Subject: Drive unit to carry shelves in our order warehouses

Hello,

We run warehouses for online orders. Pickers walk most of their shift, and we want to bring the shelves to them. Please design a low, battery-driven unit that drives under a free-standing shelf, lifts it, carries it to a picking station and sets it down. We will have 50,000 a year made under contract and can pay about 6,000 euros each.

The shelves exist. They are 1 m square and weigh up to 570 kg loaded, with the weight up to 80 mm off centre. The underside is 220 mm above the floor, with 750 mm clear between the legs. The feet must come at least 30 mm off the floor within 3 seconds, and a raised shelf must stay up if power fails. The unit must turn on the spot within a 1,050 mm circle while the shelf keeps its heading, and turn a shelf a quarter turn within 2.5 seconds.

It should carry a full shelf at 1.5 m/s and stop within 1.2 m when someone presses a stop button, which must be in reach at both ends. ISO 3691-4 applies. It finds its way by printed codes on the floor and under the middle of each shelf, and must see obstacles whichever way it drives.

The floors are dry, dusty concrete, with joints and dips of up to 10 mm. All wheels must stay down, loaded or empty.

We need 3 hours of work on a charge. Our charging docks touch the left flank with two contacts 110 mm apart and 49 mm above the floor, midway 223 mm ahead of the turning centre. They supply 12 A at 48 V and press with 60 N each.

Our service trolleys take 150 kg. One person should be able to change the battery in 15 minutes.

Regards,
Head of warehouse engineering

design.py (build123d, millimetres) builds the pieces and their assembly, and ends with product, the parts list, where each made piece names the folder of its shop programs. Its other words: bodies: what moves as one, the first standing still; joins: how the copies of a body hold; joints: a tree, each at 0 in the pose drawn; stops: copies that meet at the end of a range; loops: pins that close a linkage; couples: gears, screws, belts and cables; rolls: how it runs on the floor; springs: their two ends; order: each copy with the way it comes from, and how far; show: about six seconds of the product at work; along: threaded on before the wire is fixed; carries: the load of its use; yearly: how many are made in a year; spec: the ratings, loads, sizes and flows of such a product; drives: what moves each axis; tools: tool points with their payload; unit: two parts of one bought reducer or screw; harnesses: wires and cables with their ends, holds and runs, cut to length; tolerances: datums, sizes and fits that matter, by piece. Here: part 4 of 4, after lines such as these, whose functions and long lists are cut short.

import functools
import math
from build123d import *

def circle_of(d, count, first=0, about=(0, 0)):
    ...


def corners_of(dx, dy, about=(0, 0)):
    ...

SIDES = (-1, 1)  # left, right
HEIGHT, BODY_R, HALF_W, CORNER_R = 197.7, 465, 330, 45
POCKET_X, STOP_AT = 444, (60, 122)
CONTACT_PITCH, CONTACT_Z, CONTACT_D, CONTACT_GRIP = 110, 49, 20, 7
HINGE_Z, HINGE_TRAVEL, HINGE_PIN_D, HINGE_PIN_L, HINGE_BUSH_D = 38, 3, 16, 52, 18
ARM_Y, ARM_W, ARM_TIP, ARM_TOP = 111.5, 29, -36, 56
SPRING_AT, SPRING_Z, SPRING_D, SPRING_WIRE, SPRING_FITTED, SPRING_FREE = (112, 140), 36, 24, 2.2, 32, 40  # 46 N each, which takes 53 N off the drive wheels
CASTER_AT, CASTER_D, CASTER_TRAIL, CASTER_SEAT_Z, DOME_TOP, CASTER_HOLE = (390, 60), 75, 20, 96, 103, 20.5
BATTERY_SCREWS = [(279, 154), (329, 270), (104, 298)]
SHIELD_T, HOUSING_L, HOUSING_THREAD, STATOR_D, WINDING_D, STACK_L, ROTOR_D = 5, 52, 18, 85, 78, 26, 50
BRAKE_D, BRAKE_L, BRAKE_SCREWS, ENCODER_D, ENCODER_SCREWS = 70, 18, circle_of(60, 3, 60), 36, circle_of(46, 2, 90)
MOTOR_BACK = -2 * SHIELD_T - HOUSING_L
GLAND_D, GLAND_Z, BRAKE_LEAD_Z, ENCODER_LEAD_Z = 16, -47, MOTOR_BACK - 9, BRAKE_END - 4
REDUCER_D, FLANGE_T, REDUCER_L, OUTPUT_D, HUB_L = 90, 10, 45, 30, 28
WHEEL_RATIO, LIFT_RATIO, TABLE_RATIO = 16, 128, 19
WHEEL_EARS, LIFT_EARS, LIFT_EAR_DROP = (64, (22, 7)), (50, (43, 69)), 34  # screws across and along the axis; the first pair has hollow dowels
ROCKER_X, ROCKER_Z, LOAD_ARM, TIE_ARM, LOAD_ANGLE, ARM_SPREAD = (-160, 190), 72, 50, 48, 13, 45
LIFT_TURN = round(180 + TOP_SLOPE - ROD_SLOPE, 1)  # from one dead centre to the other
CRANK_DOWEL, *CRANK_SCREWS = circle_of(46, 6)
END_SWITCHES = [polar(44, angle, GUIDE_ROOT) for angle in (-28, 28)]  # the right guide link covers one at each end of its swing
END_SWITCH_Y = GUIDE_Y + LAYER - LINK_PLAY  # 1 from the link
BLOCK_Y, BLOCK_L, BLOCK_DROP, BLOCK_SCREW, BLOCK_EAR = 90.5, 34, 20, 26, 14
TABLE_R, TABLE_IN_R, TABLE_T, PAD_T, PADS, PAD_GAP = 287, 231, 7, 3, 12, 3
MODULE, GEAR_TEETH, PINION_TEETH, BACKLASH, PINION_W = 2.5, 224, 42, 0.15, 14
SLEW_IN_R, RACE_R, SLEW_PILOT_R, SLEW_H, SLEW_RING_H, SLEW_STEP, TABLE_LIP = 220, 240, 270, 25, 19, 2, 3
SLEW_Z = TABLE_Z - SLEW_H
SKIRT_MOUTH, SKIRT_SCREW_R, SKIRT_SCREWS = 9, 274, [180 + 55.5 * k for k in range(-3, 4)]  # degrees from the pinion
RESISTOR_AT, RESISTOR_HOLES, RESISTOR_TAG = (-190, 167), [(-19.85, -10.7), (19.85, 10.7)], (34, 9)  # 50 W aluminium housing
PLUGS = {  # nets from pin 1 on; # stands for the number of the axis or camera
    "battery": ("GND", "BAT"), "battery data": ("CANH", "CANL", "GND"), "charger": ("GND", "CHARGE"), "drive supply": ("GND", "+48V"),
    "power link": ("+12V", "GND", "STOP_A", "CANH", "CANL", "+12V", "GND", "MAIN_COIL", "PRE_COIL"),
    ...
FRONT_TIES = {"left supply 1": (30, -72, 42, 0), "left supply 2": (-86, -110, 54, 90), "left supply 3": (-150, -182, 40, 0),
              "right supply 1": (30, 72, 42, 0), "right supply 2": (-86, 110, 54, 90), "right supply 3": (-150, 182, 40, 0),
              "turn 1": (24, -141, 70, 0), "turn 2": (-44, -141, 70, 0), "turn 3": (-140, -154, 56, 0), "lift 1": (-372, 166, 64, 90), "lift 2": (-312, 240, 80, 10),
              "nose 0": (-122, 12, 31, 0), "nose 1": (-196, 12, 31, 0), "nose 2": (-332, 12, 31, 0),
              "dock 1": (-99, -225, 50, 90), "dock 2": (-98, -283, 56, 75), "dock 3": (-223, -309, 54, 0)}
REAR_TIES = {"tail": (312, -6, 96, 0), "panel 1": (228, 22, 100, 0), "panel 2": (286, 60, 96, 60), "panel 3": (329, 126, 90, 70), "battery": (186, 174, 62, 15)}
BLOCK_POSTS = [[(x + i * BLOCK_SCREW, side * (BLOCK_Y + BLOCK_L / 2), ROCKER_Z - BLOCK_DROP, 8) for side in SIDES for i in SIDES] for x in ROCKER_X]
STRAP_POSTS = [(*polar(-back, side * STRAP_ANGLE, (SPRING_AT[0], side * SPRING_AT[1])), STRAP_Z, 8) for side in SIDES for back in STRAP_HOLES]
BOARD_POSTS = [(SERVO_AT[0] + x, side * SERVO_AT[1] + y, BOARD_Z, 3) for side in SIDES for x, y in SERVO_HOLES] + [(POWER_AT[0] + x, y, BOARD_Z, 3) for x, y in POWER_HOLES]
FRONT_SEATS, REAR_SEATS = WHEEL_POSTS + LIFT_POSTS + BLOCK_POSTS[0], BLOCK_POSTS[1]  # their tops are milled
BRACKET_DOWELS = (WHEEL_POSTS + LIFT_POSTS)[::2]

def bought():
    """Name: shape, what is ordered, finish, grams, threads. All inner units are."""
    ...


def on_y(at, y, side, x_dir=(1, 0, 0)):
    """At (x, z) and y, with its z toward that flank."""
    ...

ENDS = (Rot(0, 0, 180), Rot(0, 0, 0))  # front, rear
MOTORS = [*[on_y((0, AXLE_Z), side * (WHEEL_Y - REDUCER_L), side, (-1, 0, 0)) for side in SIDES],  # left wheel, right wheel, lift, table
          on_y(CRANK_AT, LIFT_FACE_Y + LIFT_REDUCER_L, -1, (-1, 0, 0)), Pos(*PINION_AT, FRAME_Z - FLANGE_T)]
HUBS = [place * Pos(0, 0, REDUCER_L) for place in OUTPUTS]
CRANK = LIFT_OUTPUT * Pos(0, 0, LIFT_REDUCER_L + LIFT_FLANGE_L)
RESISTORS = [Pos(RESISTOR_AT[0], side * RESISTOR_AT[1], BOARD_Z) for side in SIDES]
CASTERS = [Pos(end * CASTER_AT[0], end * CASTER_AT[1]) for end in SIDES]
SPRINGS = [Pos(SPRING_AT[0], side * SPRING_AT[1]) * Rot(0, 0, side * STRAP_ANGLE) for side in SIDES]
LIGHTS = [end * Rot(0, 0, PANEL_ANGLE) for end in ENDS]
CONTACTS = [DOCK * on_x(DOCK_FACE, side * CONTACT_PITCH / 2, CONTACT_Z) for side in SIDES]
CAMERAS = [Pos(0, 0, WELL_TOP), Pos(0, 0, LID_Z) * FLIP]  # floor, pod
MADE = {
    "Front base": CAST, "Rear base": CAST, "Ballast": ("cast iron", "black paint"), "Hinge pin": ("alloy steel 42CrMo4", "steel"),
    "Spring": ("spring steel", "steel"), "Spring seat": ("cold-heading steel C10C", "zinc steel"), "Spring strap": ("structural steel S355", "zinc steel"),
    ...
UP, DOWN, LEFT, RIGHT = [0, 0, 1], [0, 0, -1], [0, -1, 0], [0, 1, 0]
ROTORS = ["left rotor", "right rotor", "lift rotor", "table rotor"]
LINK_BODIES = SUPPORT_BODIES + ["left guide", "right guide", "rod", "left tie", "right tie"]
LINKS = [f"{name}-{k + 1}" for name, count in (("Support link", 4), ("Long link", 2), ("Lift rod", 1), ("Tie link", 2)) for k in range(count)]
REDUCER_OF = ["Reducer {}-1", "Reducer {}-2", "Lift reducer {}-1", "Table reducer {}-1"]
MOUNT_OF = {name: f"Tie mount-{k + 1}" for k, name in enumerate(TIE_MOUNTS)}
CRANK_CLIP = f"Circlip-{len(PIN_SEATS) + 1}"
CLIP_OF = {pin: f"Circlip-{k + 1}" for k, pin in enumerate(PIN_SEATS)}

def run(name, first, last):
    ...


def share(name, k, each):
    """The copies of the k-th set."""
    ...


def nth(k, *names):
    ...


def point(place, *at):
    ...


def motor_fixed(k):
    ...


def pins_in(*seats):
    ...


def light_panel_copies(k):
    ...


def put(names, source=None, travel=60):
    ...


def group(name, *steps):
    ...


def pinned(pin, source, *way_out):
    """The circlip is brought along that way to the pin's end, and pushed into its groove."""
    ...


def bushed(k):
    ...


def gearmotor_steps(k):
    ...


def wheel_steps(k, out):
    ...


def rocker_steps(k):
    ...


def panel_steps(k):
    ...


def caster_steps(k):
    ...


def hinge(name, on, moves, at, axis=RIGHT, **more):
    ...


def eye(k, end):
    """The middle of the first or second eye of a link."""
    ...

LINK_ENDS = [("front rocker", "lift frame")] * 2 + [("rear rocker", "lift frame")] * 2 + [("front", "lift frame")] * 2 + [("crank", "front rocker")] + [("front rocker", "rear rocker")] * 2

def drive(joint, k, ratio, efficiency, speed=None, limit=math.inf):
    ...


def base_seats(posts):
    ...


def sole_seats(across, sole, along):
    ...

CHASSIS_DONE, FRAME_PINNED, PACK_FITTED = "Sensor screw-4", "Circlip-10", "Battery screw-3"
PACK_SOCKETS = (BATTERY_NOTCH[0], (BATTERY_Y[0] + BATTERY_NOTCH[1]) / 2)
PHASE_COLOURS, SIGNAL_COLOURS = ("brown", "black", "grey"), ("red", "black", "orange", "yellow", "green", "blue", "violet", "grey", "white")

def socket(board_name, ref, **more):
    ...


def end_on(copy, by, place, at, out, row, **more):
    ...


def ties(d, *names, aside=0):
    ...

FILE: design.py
def pins_of(plug, axis=""):
    return [(str(pin), net.replace("#", axis)) for pin, net in enumerate(PLUGS[plug], 1)]


def power_pair(a, b, plug, size, amps, source=""):
    return [[(source + ">") * (pin == "2" and source != "") + net, f"{a}.{pin}", f"{b}.{pin}", f"{size} silicone {colour}", amps] for (pin, net), colour in zip(pins_of(plug), ("black", "red"))]


def signals(a, b, plug, count=9):
    return [[net, f"{a}.{pin}", f"{b}.{pin}", *((f"AWG22 {colour}", 2) if net in ("+12V", "GND", "ENABLE") or "STOP" in net else (f"AWG24 {colour}", 0.3))] for (pin, net), colour in zip(pins_of(plug)[:count], SIGNAL_COLOURS)]


def screened(a, b, plug, axis, colours, amps, kind="4x0.14 screened twisted-pair robot cable"):
    return {"kind": kind, "d": 4, "from": a, "to": b, "cores": [[net, pin, pin, colour, amps if net in ("+5V", "GND") else 0.02] for (pin, net), colour in zip(pins_of(plug, axis), colours)]}


def camera_cable(k):
    return screened("camera", "port", "camera", str(k), ("red", "white", "green", "black"), 0.8, "4x0.14 screened USB cable")


def motor_harnesses(name, k, servo, axis, runs, after=CHASSIS_DONE):
    """Phases, brake and encoder: three leads, tied side by side. They get their housings once they are through gland and grommet."""
    place, (phase_run, brake_run, encoder_run) = MOTORS[k - 1], runs

    def lead(kind, j, run, copy, at, d, aside, **pins):
        return {"name": f"{name} {kind}", "after": after, "runs": [["unit", *run, "plug"]], "holds": ties(d, *[stop for stop in run if isinstance(stop, str)], aside=aside),
                "ends": {"unit": end_on(f"{copy}-{k}", "lead", place, at, (1, 0, 0), (0, 1, 0), **pins), "plug": socket(f"Servo board-{servo}", f"J{axis}{j}", fitted_in_place=True)}}

    windings = {str(pin): point(place, WINDING_D / 2, y, GLAND_Z + z) for pin, (y, z) in enumerate(circle_of(4.24, 3, 30), 1)}
    return [lead("phases", 1, phase_run, "Stator", (WINDING_D / 2, 0, GLAND_Z), 7.6, 0, pins=windings)
            | {"wires": [[net, f"unit.{pin}", f"plug.{pin}", f"AWG14 silicone {colour}", 19] for (pin, net), colour in zip(pins_of("phases", axis), PHASE_COLOURS)]},
            lead("brake", 2, brake_run, "Brake", (BRAKE_D / 2, 0, BRAKE_LEAD_Z), 3.1, -5.2, pitch=1.7)
            | {"wires": [[net, f"unit.{pin}", f"plug.{pin}", f"AWG22 flex {colour}", 0.7] for (pin, net), colour in zip(pins_of("brake", axis), ("red", "blue"))]},
            lead("encoder", 3, encoder_run, "Encoder", (ENCODER_D / 2, 0, ENCODER_LEAD_Z), 4, 5.7, pitch=1)
            | {"cables": [screened("unit", "plug", "encoder", axis, ("brown", "white", "green", "yellow"), 0.06)]}]


def supply_harness(name, servo, runs):
    """Power and bus of one servo board; the left one carries the charging leads and the front stop button's loop too."""
    left, board_name = servo == 1, f"Servo board-{servo}"
    studs = {pole: end_on(f"Charging contact-{k}", "ring M6", CONTACTS[k - 1], (0, 0, -CONTACT_GRIP - 5.2), (0.8, 0.6, 0), (0, 0, -1)) for k, pole in ((1, "plus"), (2, "minus"))}
    charging = [["CHARGE", "plus.1", "charger.2", "AWG16 silicone red", 12], ["GND", "minus.1", "charger.1", "AWG16 silicone black", 12]]
    return {"name": name, "after": CHASSIS_DONE, "runs": runs,
            "ends": {"outlet": socket("Power board-1", f"J{1 + servo}"), "inlet": socket(board_name, "J1"), "main": socket("Main board-1", f"J{1 + servo}"), "bus": socket(board_name, "J2"),
                     **({"charger": socket("Power board-1", "J4"), **studs} if left else {})},
            "holds": {**ties(9.5, *[f"{name.lower()} {k}" for k in (1, 2, 3)]), **(ties(5, "dock 1", "dock 2") | ties(3, "dock 3") if left else {})},
            "wires": power_pair("outlet", "inlet", "drive supply", "AWG12", 30, "+48V_" + name[0]) + signals("main", "bus", "bus", 8 if left else 5) + charging * left}


def dump_harness(k):
    reach, height = RESISTOR_TAG
    tags = {name: end_on(f"Dump resistor-{k}", "solder", RESISTORS[k - 1], (side * reach, 0, height), UP, (1, 0, 0)) for name, side in zip(("front", "rear"), SIDES)}
    return {"name": f"Dump resistor {k}", "after": CHASSIS_DONE, "ends": {"plug": socket(f"Servo board-{k}", "J5"), **tags}, "runs": [["plug", length, tag] for tag, length in zip(tags, (105, 68) if k == 1 else (68, 105))],
            "wires": [[net, f"plug.{pin}", f"{tag}.1", "AWG16 silicone white", 4] for (pin, net), tag in zip(pins_of("dump resistor"), tags)]}


def panel_ends(k):
    place, back = LIGHTS[k - 1], POCKET_X - 30
    lugs = {pin: point(place, back, *at) for pin, at in zip(("11", "12", "21", "22"), corners_of(3, 3, STOP_AT))}
    return {"stop": end_on(f"Stop button-{k}", "solder", place, (back, *STOP_AT), (-1, 0, 0), (0, 1, 0), pins=lugs), "lamp": socket(f"Lamp board-{k}", "J1")}


def panel_wires(plug):
    return [[net, f"panel.{pin}", to, f"AWG22 {colour}", 0.2] for (pin, net), to, colour in zip(pins_of(plug), ("lamp.1", "lamp.2", "stop.11", "stop.12", "stop.21", "stop.22"), SIGNAL_COLOURS)]


def code_camera_harness(name, k, way_there):
    return {"name": name, "after": CHASSIS_DONE, "runs": [{"via": ["camera", *way_there, "port"], "cover": "twisted"}],
            "ends": {"camera": end_on(f"Code camera-{k}", "lead", CAMERAS[k - 1], (15, 0, 9), (1, 0, 0), (0, 1, 0), pitch=1.25), "port": socket("Main board-1", f"J1{2 + k}", keyed="label")},
            "wires": [[net, f"camera.{pin}", f"port.{pin}", f"AWG26 {colour}", 0.4] for (pin, net), colour in zip(pins_of("camera", str(2 + k)), ("red", "white", "green", "black"))]}


harnesses = [
    *[harness for k, side in zip((1, 2), SIDES) for harness in motor_harnesses(("Left wheel", "Right wheel")[k - 1], k, k, str(3 - k), [
        [135, [-70, side * 203, 78], [-125, side * 220, 82]], [130, [-56, side * 179, 78], [-115, side * 198, 76]], [145, [-56, side * 166, 78], [-105, side * 185, 72]]])],
    *motor_harnesses("Lift", 3, 2, "2", [
        [150, [-332, 70, 78], [-370, 105, 78], "lift 1", 115, [-358, 216, 86], "lift 2", 115, [-250, 236, 88]],
        [120, [-318, 94, 78], [-358, 118, 68], "lift 1", 106, [-354, 212, 83], "lift 2", 105, [-255, 225, 82]],
        [135, [-318, 107, 78], [-364, 126, 66], "lift 1", 124, [-362, 220, 83], "lift 2", 115, [-264, 236, 76]]]),
    *motor_harnesses("Turntable", 4, 1, "1", [
        [150, [292, -249, 81], [312, -216, 87], [285, -185, 93], "turn 0", 270, [150, -198, 80], [90, -168, 76], "turn 1", 70, "turn 2", 104, "turn 3", 145, [-205, -175, 74], [-225, -210, 78]],
        [145, [280, -249, 57], [302, -219, 76], [280, -191, 92], "turn 0", 270, [150, -205, 80], [88, -175, 76], "turn 1", 70, "turn 2", 104, "turn 3", 140, [-210, -172, 60], [-238, -196, 64]],
        [190, [280, -249, 44], [314, -213, 68], [282, -180, 90], "turn 0", 270, [150, -191, 80], [92, -161, 76], "turn 1", 70, "turn 2", 104, "turn 3", 168, [-215, -156, 66], [-247, -188, 66]]], FRAME_PINNED),
    supply_harness("Left supply", 1, [["outlet", 100, [85, -64, 76], "left supply 1"], ["charger", 125, [110, -72, 70], "left supply 1"], ["left supply 1", 149, [-58, -73, 74], "left supply 2"],
                                      ["main", 120, [-64, -63, 124], [-82, -76, 92], "left supply 2"], ["left supply 2", 124, [-98, -170, 56], "left supply 3"],
                                      ["left supply 3", 105, [-190, -198, 66], [-192, -216, 78], "inlet"], ["left supply 3", 75, [-180, -192, 58], [-186, -206, 63], "bus"],
                                      ["left supply 2", 119, [-90, -180, 56], "dock 1", 60, "dock 2"], ["dock 2", 75, [-118, -310, 66], "minus"], ["dock 2", 145, [-120, -300, 70], [-170, -303, 68], "dock 3", 50, "plus"]]),
    supply_harness("Right supply", 2, [["outlet", 100, [85, 64, 76], "right supply 1"], ["right supply 1", 149, [-58, 73, 74], "right supply 2"],
                                       ["main", 120, [-64, 63, 124], [-82, 76, 92], "right supply 2"], ["right supply 2", 124, [-98, 170, 56], "right supply 3"],
                                       ["right supply 3", 105, [-190, 198, 66], [-190, 216, 78], "inlet"], ["right supply 3", 75, [-180, 192, 58], [-186, 206, 63], "bus"]]),
    *[dump_harness(k) for k in (1, 2)],
    {"name": "Battery", "after": CHASSIS_DONE, "holds": ties(12.5, "battery"),
     "ends": {"pack": end_on("Battery-1", "XT90", Pos(), (*PACK_SOCKETS, 90), (-1, 0, 0), (0, 1, 0), after=PACK_FITTED), "inlet": socket("Power board-1", "J1"),
              "manager": end_on("Battery-1", "JST XA 3", Pos(), (*PACK_SOCKETS, 66), (-1, 0, 0), (0, 1, 0), after=PACK_FITTED), "data": socket("Power board-1", "J5")},
     "runs": [["inlet", 160, [132, 88, 90], [143, 115, 80], [148, 150, 74], "battery"], ["battery", 80, "pack"],
              {"via": ["data", 228, [84, 60, 66], [92, 84, 66], [136, 104, 64], [146, 150, 64], "battery", 95, "manager"], "cover": "twisted"}],
     "wires": power_pair("pack", "inlet", "battery", "8 mm2", 45) + signals("manager", "data", "battery data")},
    {"name": "Power link", "after": CHASSIS_DONE, "ends": {"power": socket("Power board-1", "J6"), "main": socket("Main board-1", "J1")},
     "runs": [["main", 120, [80, -34, 128], [93, -27, 100], "power"]], "wires": signals("main", "power", "power link")},
    {"name": "Tail", "after": CHASSIS_DONE, "holds": ties(6.5, "computer", "panel 1") | ties(5, "panel 2", "panel 3") | ties(4, "tail"),
     "ends": {"panel": socket("Main board-1", "J4"), "port": socket("Main board-1", "J12"), **panel_ends(2), "camera": end_on("Tail camera-1", "JST GH 4", ENDS[1], (412, 0, 128), (-1, 0, 0), (0, 1, 0))},
     "runs": [["panel", 90, [16, 56, 128], [44, 52, 110], "computer"], ["port", 120, [-2, 45, 128], [38, 47, 110], "computer"], {"via": ["computer", 175, [140, 36, 116], "panel 1"], "cover": "braid"},
              ["panel 1", 120, "tail"], ["tail", 120, "camera"], ["panel 1", 110, "panel 2", 82, "panel 3"], ["panel 3", 128, [337, 170, 110], [329, 212, 120], "stop"], ["panel 3", 98, [345, 178, 96], "lamp"]],
     "wires": panel_wires("rear panel"), "cables": [camera_cable(2)]},
    {"name": "Nose camera", "after": CHASSIS_DONE, "holds": ties(4, "nose 0", "nose 1", "nose 2"), "cables": [camera_cable(1)],
     "ends": {"port": socket("Main board-1", "J11"), "camera": end_on("Nose camera-1", "JST GH 4", ENDS[0], (412, 0, 128), (-1, 0, 0), (0, 1, 0))},
     "runs": [["port", 230, [-86, 20, 130], [-104, 18, 104], [-92, 14, 62], "nose 0", 76, "nose 1"], ["nose 1", 144, [-262, 12, 27], "nose 2"], ["nose 2", 140, [-368, 16, 70], [-376, 8, 110], "camera"]]},
    {"name": "Front panel", "after": CHASSIS_DONE, "ends": {"panel": socket("Servo board-1", "J3"), **panel_ends(1)},
     "runs": [["panel", 140, [-285, -222, 105], "stop"], ["panel", 150, [-280, -210, 85], [-335, -190, 94], "lamp"]], "wires": panel_wires("front panel")},
    {"name": "End switches", "after": CHASSIS_DONE,
     "ends": {"plug": socket("Servo board-2", "J4"),
              **{name: end_on(f"End switch-{k}", "lead", on_y(END_SWITCHES[k - 1], END_SWITCH_Y, 1), (0, 0, 30), (0, 0, 1), (1, 0, 0), pitch=1.5) for k, name in ((1, "down"), (2, "up"))}},
     "runs": [["plug", 90, [-266, 228, 94], "down"], ["plug", 138, [-262, 238, 126], "up"]],
     "wires": [[net, f"plug.{pin}", f"{('down', 'up')[k // 3]}.{k % 3 + 1}", f"AWG24 {('brown', 'blue', 'black')[k % 3]}", 0.02] for k, (pin, net) in enumerate(pins_of("end switches"))]},
    code_camera_harness("Floor camera", 1, [125, [70, -4, 78], [86, -8, 100], [78, -8, 114]]),
    code_camera_harness("Pod camera", 2, [100, [40, 16, 128], [58, 24, 124]]),
]
product = {
    "name": "Warehouse shelf-lifting drive unit",
    "yearly": 50000,
    "pieces": {**{name: {"folder": name.lower().replace(" ", "_"), "material": material, "finish": finish} for name, (material, finish) in MADE.items()},
               **{name: dict(zip(("bought", "finish", "grams", "threads", "material"), row[1:])) for name, row in bought().items()}},
    "bodies": {
        "front": ["Front base-1"],
        "rear": [*nth(1, "Rear base", "Rear cover", "Ballast", "Battery", "Tail bezel", "Tail camera"), *nth(2, "Caster stem", "Caster nut", "Number panel"), *light_panel_copies(2),
                 *run("Ballast screw", 1, 3), *run("Battery screw", 1, len(BATTERY_SCREWS)), *run("Hinge bush", 1, 4), *run("Light guide", 1, 2), *share("Foot screw", 2, 4), *share("Sensor screw", 2, 2),
                 *share("Pivot block", 2, 2), *share("Block screw", 2, 4), *share("Dowel sleeve", 2, 4), *run("Link bush", 21, 22), *share("Pillar", 2, 2), *share("Cover screw", 2, 2), *share("Cover washer", 2, 2),
                 *[MOUNT_OF[name] for name in REAR_TIES]],
        **{f"{side} wheel": nth(k, "Wheel rim", "Tyre", "Hub cap", "Hub screw", "Reducer output") for k, side in ((1, "left"), (2, "right"))},
        **{f"{end} caster {part}": [f"Caster {part}-{k}"] for k, end in ((1, "front"), (2, "rear")) for part in ("fork", "wheels")},
        **{name: [*nth(k, "Rotor shaft", "Rotor", "Brake hub", "Encoder magnet", "Input screw"), *share("Bearing inner ring", k, 2), REDUCER_OF[k - 1].format("input")] for k, name in enumerate(ROTORS, 1)},
        "crank": [*nth(1, "Lift crank", "Lift reducer output", "Crank washer"), CRANK_CLIP, *run("Crank screw", 1, len(CRANK_SCREWS))],
        **{f"{end} rocker": [f"Rocker shaft-{k}", *share("Bell crank", k, 2), *share("Key", k, 2), *pins_in(*share("Bell crank", k, 2)), *run("Pin spacer", k, 2 * k - 1)]
           for k, end in ((1, "front"), (2, "rear"))},
        **{name: [LINKS[k - 1], *share("Link bush", k, 2)] for k, name in enumerate(LINK_BODIES, 1)},
        "lift frame": [*nth(1, "Lift frame", "Slewing inner ring", "Table skirt", "Dish", "Motor cap"), *run("Bearing screw", 1, 12), *run("Cover screw", 5, 8), *run("Cover washer", 5, 8), *motor_fixed(4), *share("Motor screw", 3, 4),
                       *run("Skirt screw", 1, len(SKIRT_SCREWS)), *pins_in("Lift frame-1"), MOUNT_OF["turn 0"]],
        "table": [*nth(1, "Table", "Slewing outer ring"), *run("Table screw", 1, 12), *run("Table pad", 1, PADS)],
        "pinion": nth(1, "Pinion", "Pinion washer", "Pinion screw", "Table reducer output"),
    },
    "joins": [
        *[[pin, "Front base-1", "press"] for pin in run("Hinge pin", 1, 2)],
        # The wrapped bushes are sold oversize and drawn as fitted
        *[[bush, "Rear base-1", "press"] for bush in run("Hinge bush", 1, 4)],
        *[[f"{part}-{k}", f"{on}-{k}", "glue"] for k in (1, 2, 3, 4) for part, on in (("Stator", "Motor housing"), ("Lead grommet", "Motor cover"), ("Brake hub", "Rotor shaft"), ("Encoder magnet", "Rotor shaft"))],
        *[[name, f"Rotor shaft-{k}", "press"] for k in (1, 2, 3, 4) for name in (f"Rotor-{k}", *share("Bearing inner ring", k, 2))],
        # The outer rings are H7 push fits, kept from creeping by the wave washer's preload
        *[[f"Bearing outer ring-{k}", f"End shield-{k}", "press"] for k in range(1, 9)],
        *[[f"Tyre-{k}", f"Wheel rim-{k}", "overmould"] for k in (1, 2)],
        *[[crank, f"Rocker shaft-{k}", "press"] for k in (1, 2) for crank in share("Bell crank", k, 2)],
        *[[bush, name, "press"] for k, name in enumerate(LINKS, 1) for bush in share("Link bush", k, 2)],
        *[[f"Link bush-{18 + k}", f"Pivot block-{k}", "press"] for k in (1, 2, 3, 4)],
        *[[clip, pin, "snap"] for pin, clip in CLIP_OF.items()], [CRANK_CLIP, "Lift crank-1", "snap"],
        *[[pad, "Table-1", "press"] for pad in run("Table pad", 1, PADS)],
        # The thermal pads are tacky, and squeezed by a fifth
        *[[pad, "Front base-1", "glue"] for pad in run("Gap pad", 1, 2)],
        *[[f"Lamp lens-{k}", f"Light panel-{k}", "glue"] for k in (1, 2)],
        *[[guide, "Tail bezel-1", "glue"] for guide in run("Light guide", 1, 2)],
        # The tie mounts hold by the barbs of their stems
        *[[MOUNT_OF[name], on, "press"] for on, names in (("Front base-1", FRONT_TIES), ("Rear base-1", REAR_TIES), ("Lift frame-1", ["turn 0"]), ("Main board-1", ["computer"])) for name in names],
        ["Processor-1", "Main board-1", "solder"], ["Processor pad-1", "Processor-1", "glue"], ["Camera window-1", "Computer lid-1", "glue"],
    ],
    "joints": [
        *[hinge(name, "front", name, point(place, 0, 0, HUB_L / 2)) for name, place in zip(("left wheel", "right wheel"), HUBS)],
        # The tail drops only where the floor falls away under it.
        hinge("chassis hinge", "front", "rear", (0, ARM_Y, HINGE_Z), LEFT, range=[-HINGE_TRAVEL, HINGE_TRAVEL], after={"lift": 0}),
        # From one dead centre to the other the crank raises the table by 56; the rated pod asks 191 N m on the way and none at the top.
        hinge("lift", "front", "crank", point(CRANK, 0, 0, 0), LEFT, range=[0, LIFT_TURN], after={"chassis hinge": 0}),
        *[hinge(f"{end} rocker", end, f"{end} rocker", (x, BLOCK_Y + 8, ROCKER_Z)) for end, x in zip(("front", "rear"), ROCKER_X)],
        *[hinge(name, LINK_ENDS[k][0], name, eye(k, 0)) for k, name in enumerate(LINK_BODIES)],
        hinge("frame pitch", LINK_BODIES[0], "lift frame", eye(0, 1)),
        hinge("turntable", "lift frame", "table", (0, 0, SLEW_Z + SLEW_H / 2), UP),
        hinge("pinion", "lift frame", "pinion", point(HUBS[2], 0, 0, 0), UP),
        *[hinge(name, on, name, point(place, 0, 0, MOTOR_BACK / 2), axis) for name, place, on, axis in zip(ROTORS, MOTORS, ["front"] * 3 + ["lift frame"], (RIGHT, RIGHT, LEFT, UP))],
        *[joint for end, place in zip(("front", "rear"), CASTERS) for joint in (
            hinge(f"{end} caster swivel", end, f"{end} caster fork", point(place, 0, 0, 88), UP),
            hinge(f"{end} caster roll", f"{end} caster fork", f"{end} caster wheels", point(place, CASTER_TRAIL, 0, CASTER_D / 2)))],
    ],
    "loops": [{"between": [name, LINK_ENDS[k][1]], "at": eye(k, 1), "axis": RIGHT} for k, name in enumerate(LINK_BODIES) if k],
    "stops": [{"joint": "chassis hinge", "at": HINGE_TRAVEL, "between": ["Rear base-1", "Spring strap-1"]},
              {"joint": "chassis hinge", "at": -HINGE_TRAVEL, "between": ["Rear base-1", "Front base-1"]}],
    "couples": [{"follows": "pinion", "drive": "turntable", "ratio": -GEAR_TEETH / PINION_TEETH, "between": ["Pinion-1", "Slewing outer ring-1"]},
                *[{"follows": rotor, "drive": joint, "ratio": ratio, "between": [reducer.format("input"), reducer.format("output")], "unit": True}
                  for rotor, joint, reducer, ratio in zip(ROTORS, ("left wheel", "right wheel", "lift", "pinion"), REDUCER_OF, (-WHEEL_RATIO, -WHEEL_RATIO, LIFT_RATIO, -TABLE_RATIO))]],
    "springs": [{"copy": f"Spring-{k}", "from": ["rear", point(place, 0, 0, SPRING_Z)], "to": ["front", point(place, 0, 0, SPRING_Z + SPRING_FITTED)]} for k, place in enumerate(SPRINGS, 1)],
    "rolls": {"along": [-1, 0, 0], "wheels": [["left wheel", "Tyre-1"], ["right wheel", "Tyre-2"], ["front caster roll", "Caster wheels-1"], ["rear caster roll", "Caster wheels-2"]]},
    "drives": [drive("left wheel", 1, WHEEL_RATIO, 0.89), drive("right wheel", 2, WHEEL_RATIO, 0.89), drive("lift", 3, LIFT_RATIO, 0.8, 90, 420),
               drive("turntable", 4, TABLE_RATIO * GEAR_TEETH / PINION_TEETH, 0.86, 90)],
    "tools": [{"on": "Table-1", "at": [0, 0, HEIGHT], "payload_kg": 570}],
    "carries": [{"on": run("Table pad", 1, PADS), "newtons": 5900}],
    # The dowel seats of each piece are bored in one set-up.
    "tolerances": {"Front base": base_seats(BRACKET_DOWELS + BLOCK_POSTS[0]), "Rear base": base_seats(REAR_SEATS), "Pivot block": sole_seats(BLOCK_SCREW, -BLOCK_DROP, BLOCK_L / 2),
                   "Wheel bracket": sole_seats(WHEEL_EARS[0], 0, WHEEL_EARS[1][0]), "Lift bracket": sole_seats(LIFT_EARS[0], -LIFT_EAR_DROP, LIFT_EARS[1][0])},
    "harnesses": harnesses,
    "order": [
        put("Front base-1"), *caster_steps(1), put([MOUNT_OF[name] for name in FRONT_TIES], UP, 140), put(share("Pillar", 1, 2), UP),
        group("rear half", put("Rear base-1"), put(["Hinge bush-1", "Hinge bush-3"], LEFT, 20), put(["Hinge bush-2", "Hinge bush-4"], RIGHT, 20), *caster_steps(2),
              put("Ballast-1", DOWN, 70), put(run("Ballast screw", 1, 3), UP), put([MOUNT_OF[name] for name in REAR_TIES], UP), put(share("Pillar", 2, 2), UP)),
        put("@rear half", [1, 0, 0], 200), put("Hinge pin-1", LEFT), put("Hinge pin-2", RIGHT), put(run("Pin screw", 1, 2), DOWN, 15),
        *[put(run(name, 1, 2), UP) for name in ("Spring", "Spring seat", "Spring strap")], put(run("Strap screw", 1, len(STRAP_POSTS)), UP), put(run("Lock nut", 1, 2), UP), put(run("Preload screw", 1, 2), UP),
        put(run("Dump resistor", 1, 2), UP, 170), put(run("Resistor screw", 1, 4), UP, 170), *wheel_steps(1, LEFT), *wheel_steps(2, RIGHT),
        group("lift drive", *gearmotor_steps(3), group("crank housing", put("Lift bracket-1"), put("Crank bearing-1", RIGHT, 40)), put("@crank housing", LEFT, 30),
              put(run("Lift motor screw", 1, 4), LEFT, 180), put("Lift crank-1", LEFT, 80), put(run("Crank screw", 1, len(CRANK_SCREWS)), LEFT, 70)),
        put(share("Dowel sleeve", 7, 2), UP, 30), put("@lift drive", UP, 170), put(run("Lift bracket screw", 1, 4), UP, 150),
        *rocker_steps(1), *rocker_steps(2),
        bushed(7), put("@rod", LEFT, 25), put("Crank washer-1", LEFT, 10), put(CRANK_CLIP, LEFT, 4.5), put(run("Pin spacer", 1, 3), UP, 80),
        *[step for k in (8, 9) for step in (bushed(k), put(f"@{LINK_BODIES[k - 1]}", UP, 140))],
        *[step for k in (3, 4, 5, 6) for step in pinned(f"Long pin-{k}", LEFT if k % 2 else RIGHT)],
        *[step for k, out in ((1, LEFT), (2, RIGHT)) for step in (bushed(4 + k), put(f"@{LINK_BODIES[3 + k]}", UP, 110), *pinned(f"Long pin-{k}", out))],
        put(run("End switch", 1, 2), RIGHT, 20), put(run("End switch nut", 1, 2), RIGHT, 25),
        put("Code camera-1", UP, 140), put(share("Camera screw", 1, 4), UP, 130),
        group("dock", put("Dock plate-1"), put(run("Charging contact", 1, 2), LEFT, 30), put(share("Contact nut", 1, 2), RIGHT, 25), put(share("Contact nut", 2, 2), RIGHT, 25)),
        put("@dock", UP), put(run("Foot screw", 9, 10), UP),
        put(run("Gap pad", 1, 2), UP), {"put": ["Servo board-1"], "path": [[0, 0, 60], [0, -20, 0], [0, 0, 120]]}, {"put": ["Servo board-2"], "path": [[0, 0, 55], [0, 20, 0], [0, 0, 120]]},
        put("Power board-1", UP, 170), put(run("Board screw", 1, len(BOARD_POSTS)), UP, 170),
        group("computer", put("Main board-1"), put("Processor-1", UP, 10), put("Processor pad-1", UP, 10), put(MOUNT_OF["computer"], UP, 15)), put("@computer", UP, 100),
        *panel_steps(1), *panel_steps(2),
        put("Nose bezel-1", [-1, 0, 0], 80), {"put": ["Nose camera-1"], "path": [[8, 0, 0], [0, 0, 80]]},
        group("tail sensor", put("Tail bezel-1"), put(run("Light guide", 1, 2), [1, 0, 0], 10), put("Tail camera-1", [-1, 0, 0], 80)), put("@tail sensor", UP, 120), put(run("Sensor screw", 1, 4), UP, 100),
        group("lid", put("Computer lid-1"), put("Camera window-1", UP, 10), put("Code camera-2", DOWN), put(share("Camera screw", 2, 4), DOWN)), put("@lid", UP, 100), put(run("Lid screw", 1, 4), UP, 100),
        group("turntable", put("Lift frame-1"), put(MOUNT_OF["turn 0"], DOWN, 40), group("table drive", *gearmotor_steps(4)), put("@table drive", DOWN, 110), put(share("Motor screw", 3, 4), UP, 90),
              put("Table skirt-1", UP), put(run("Skirt screw", 1, len(SKIRT_SCREWS)), UP), put(nth(1, "Slewing inner ring", "Slewing outer ring"), UP), put(run("Bearing screw", 1, 12), UP),
              *[put(name, UP, 30) for name in nth(1, "Pinion", "Pinion washer", "Pinion screw", "Table")], put(run("Table screw", 1, 12), UP, 30), put(run("Table pad", 1, PADS), UP, 10)),
        put("@turntable", UP, 170),
        *[step for k in (5, 6, 7, 8) for step in pinned(f"Short pin-{k}", RIGHT if k % 2 else LEFT)],
        *[step for k, out in ((9, LEFT), (10, RIGHT)) for step in pinned(f"Short pin-{k}", out, [70, 0, 0], [0, 0, 120])],
        put("Battery-1", UP, 180), put(run("Battery screw", 1, len(BATTERY_SCREWS)), UP, 170),
        *[put(name, UP, 140) for name in nth(1, "Dish", "Motor cap", "Front cover", "Rear cover")], put(run("Cover washer", 1, 8), UP, 30), put(run("Cover screw", 1, 8), UP, 30),
    ],
    "show": [{"move": {"roll": 400, "lift": 0, "chassis hinge": 0}, "seconds": 1.2}, {"move": {"lift": LIFT_TURN, "chassis hinge": 0}, "seconds": 2.2}, {"move": {"turntable": 90}, "seconds": 1.2},
             {"move": {"roll": 0}, "seconds": 1.2}, {"move": {"lift": 0, "chassis hinge": 0}, "seconds": 2.2}],
    "spec": {"size": [2 * BODY_R, 2 * HALF_W, HEIGHT], "grams": 130000, "volts": 48},
}
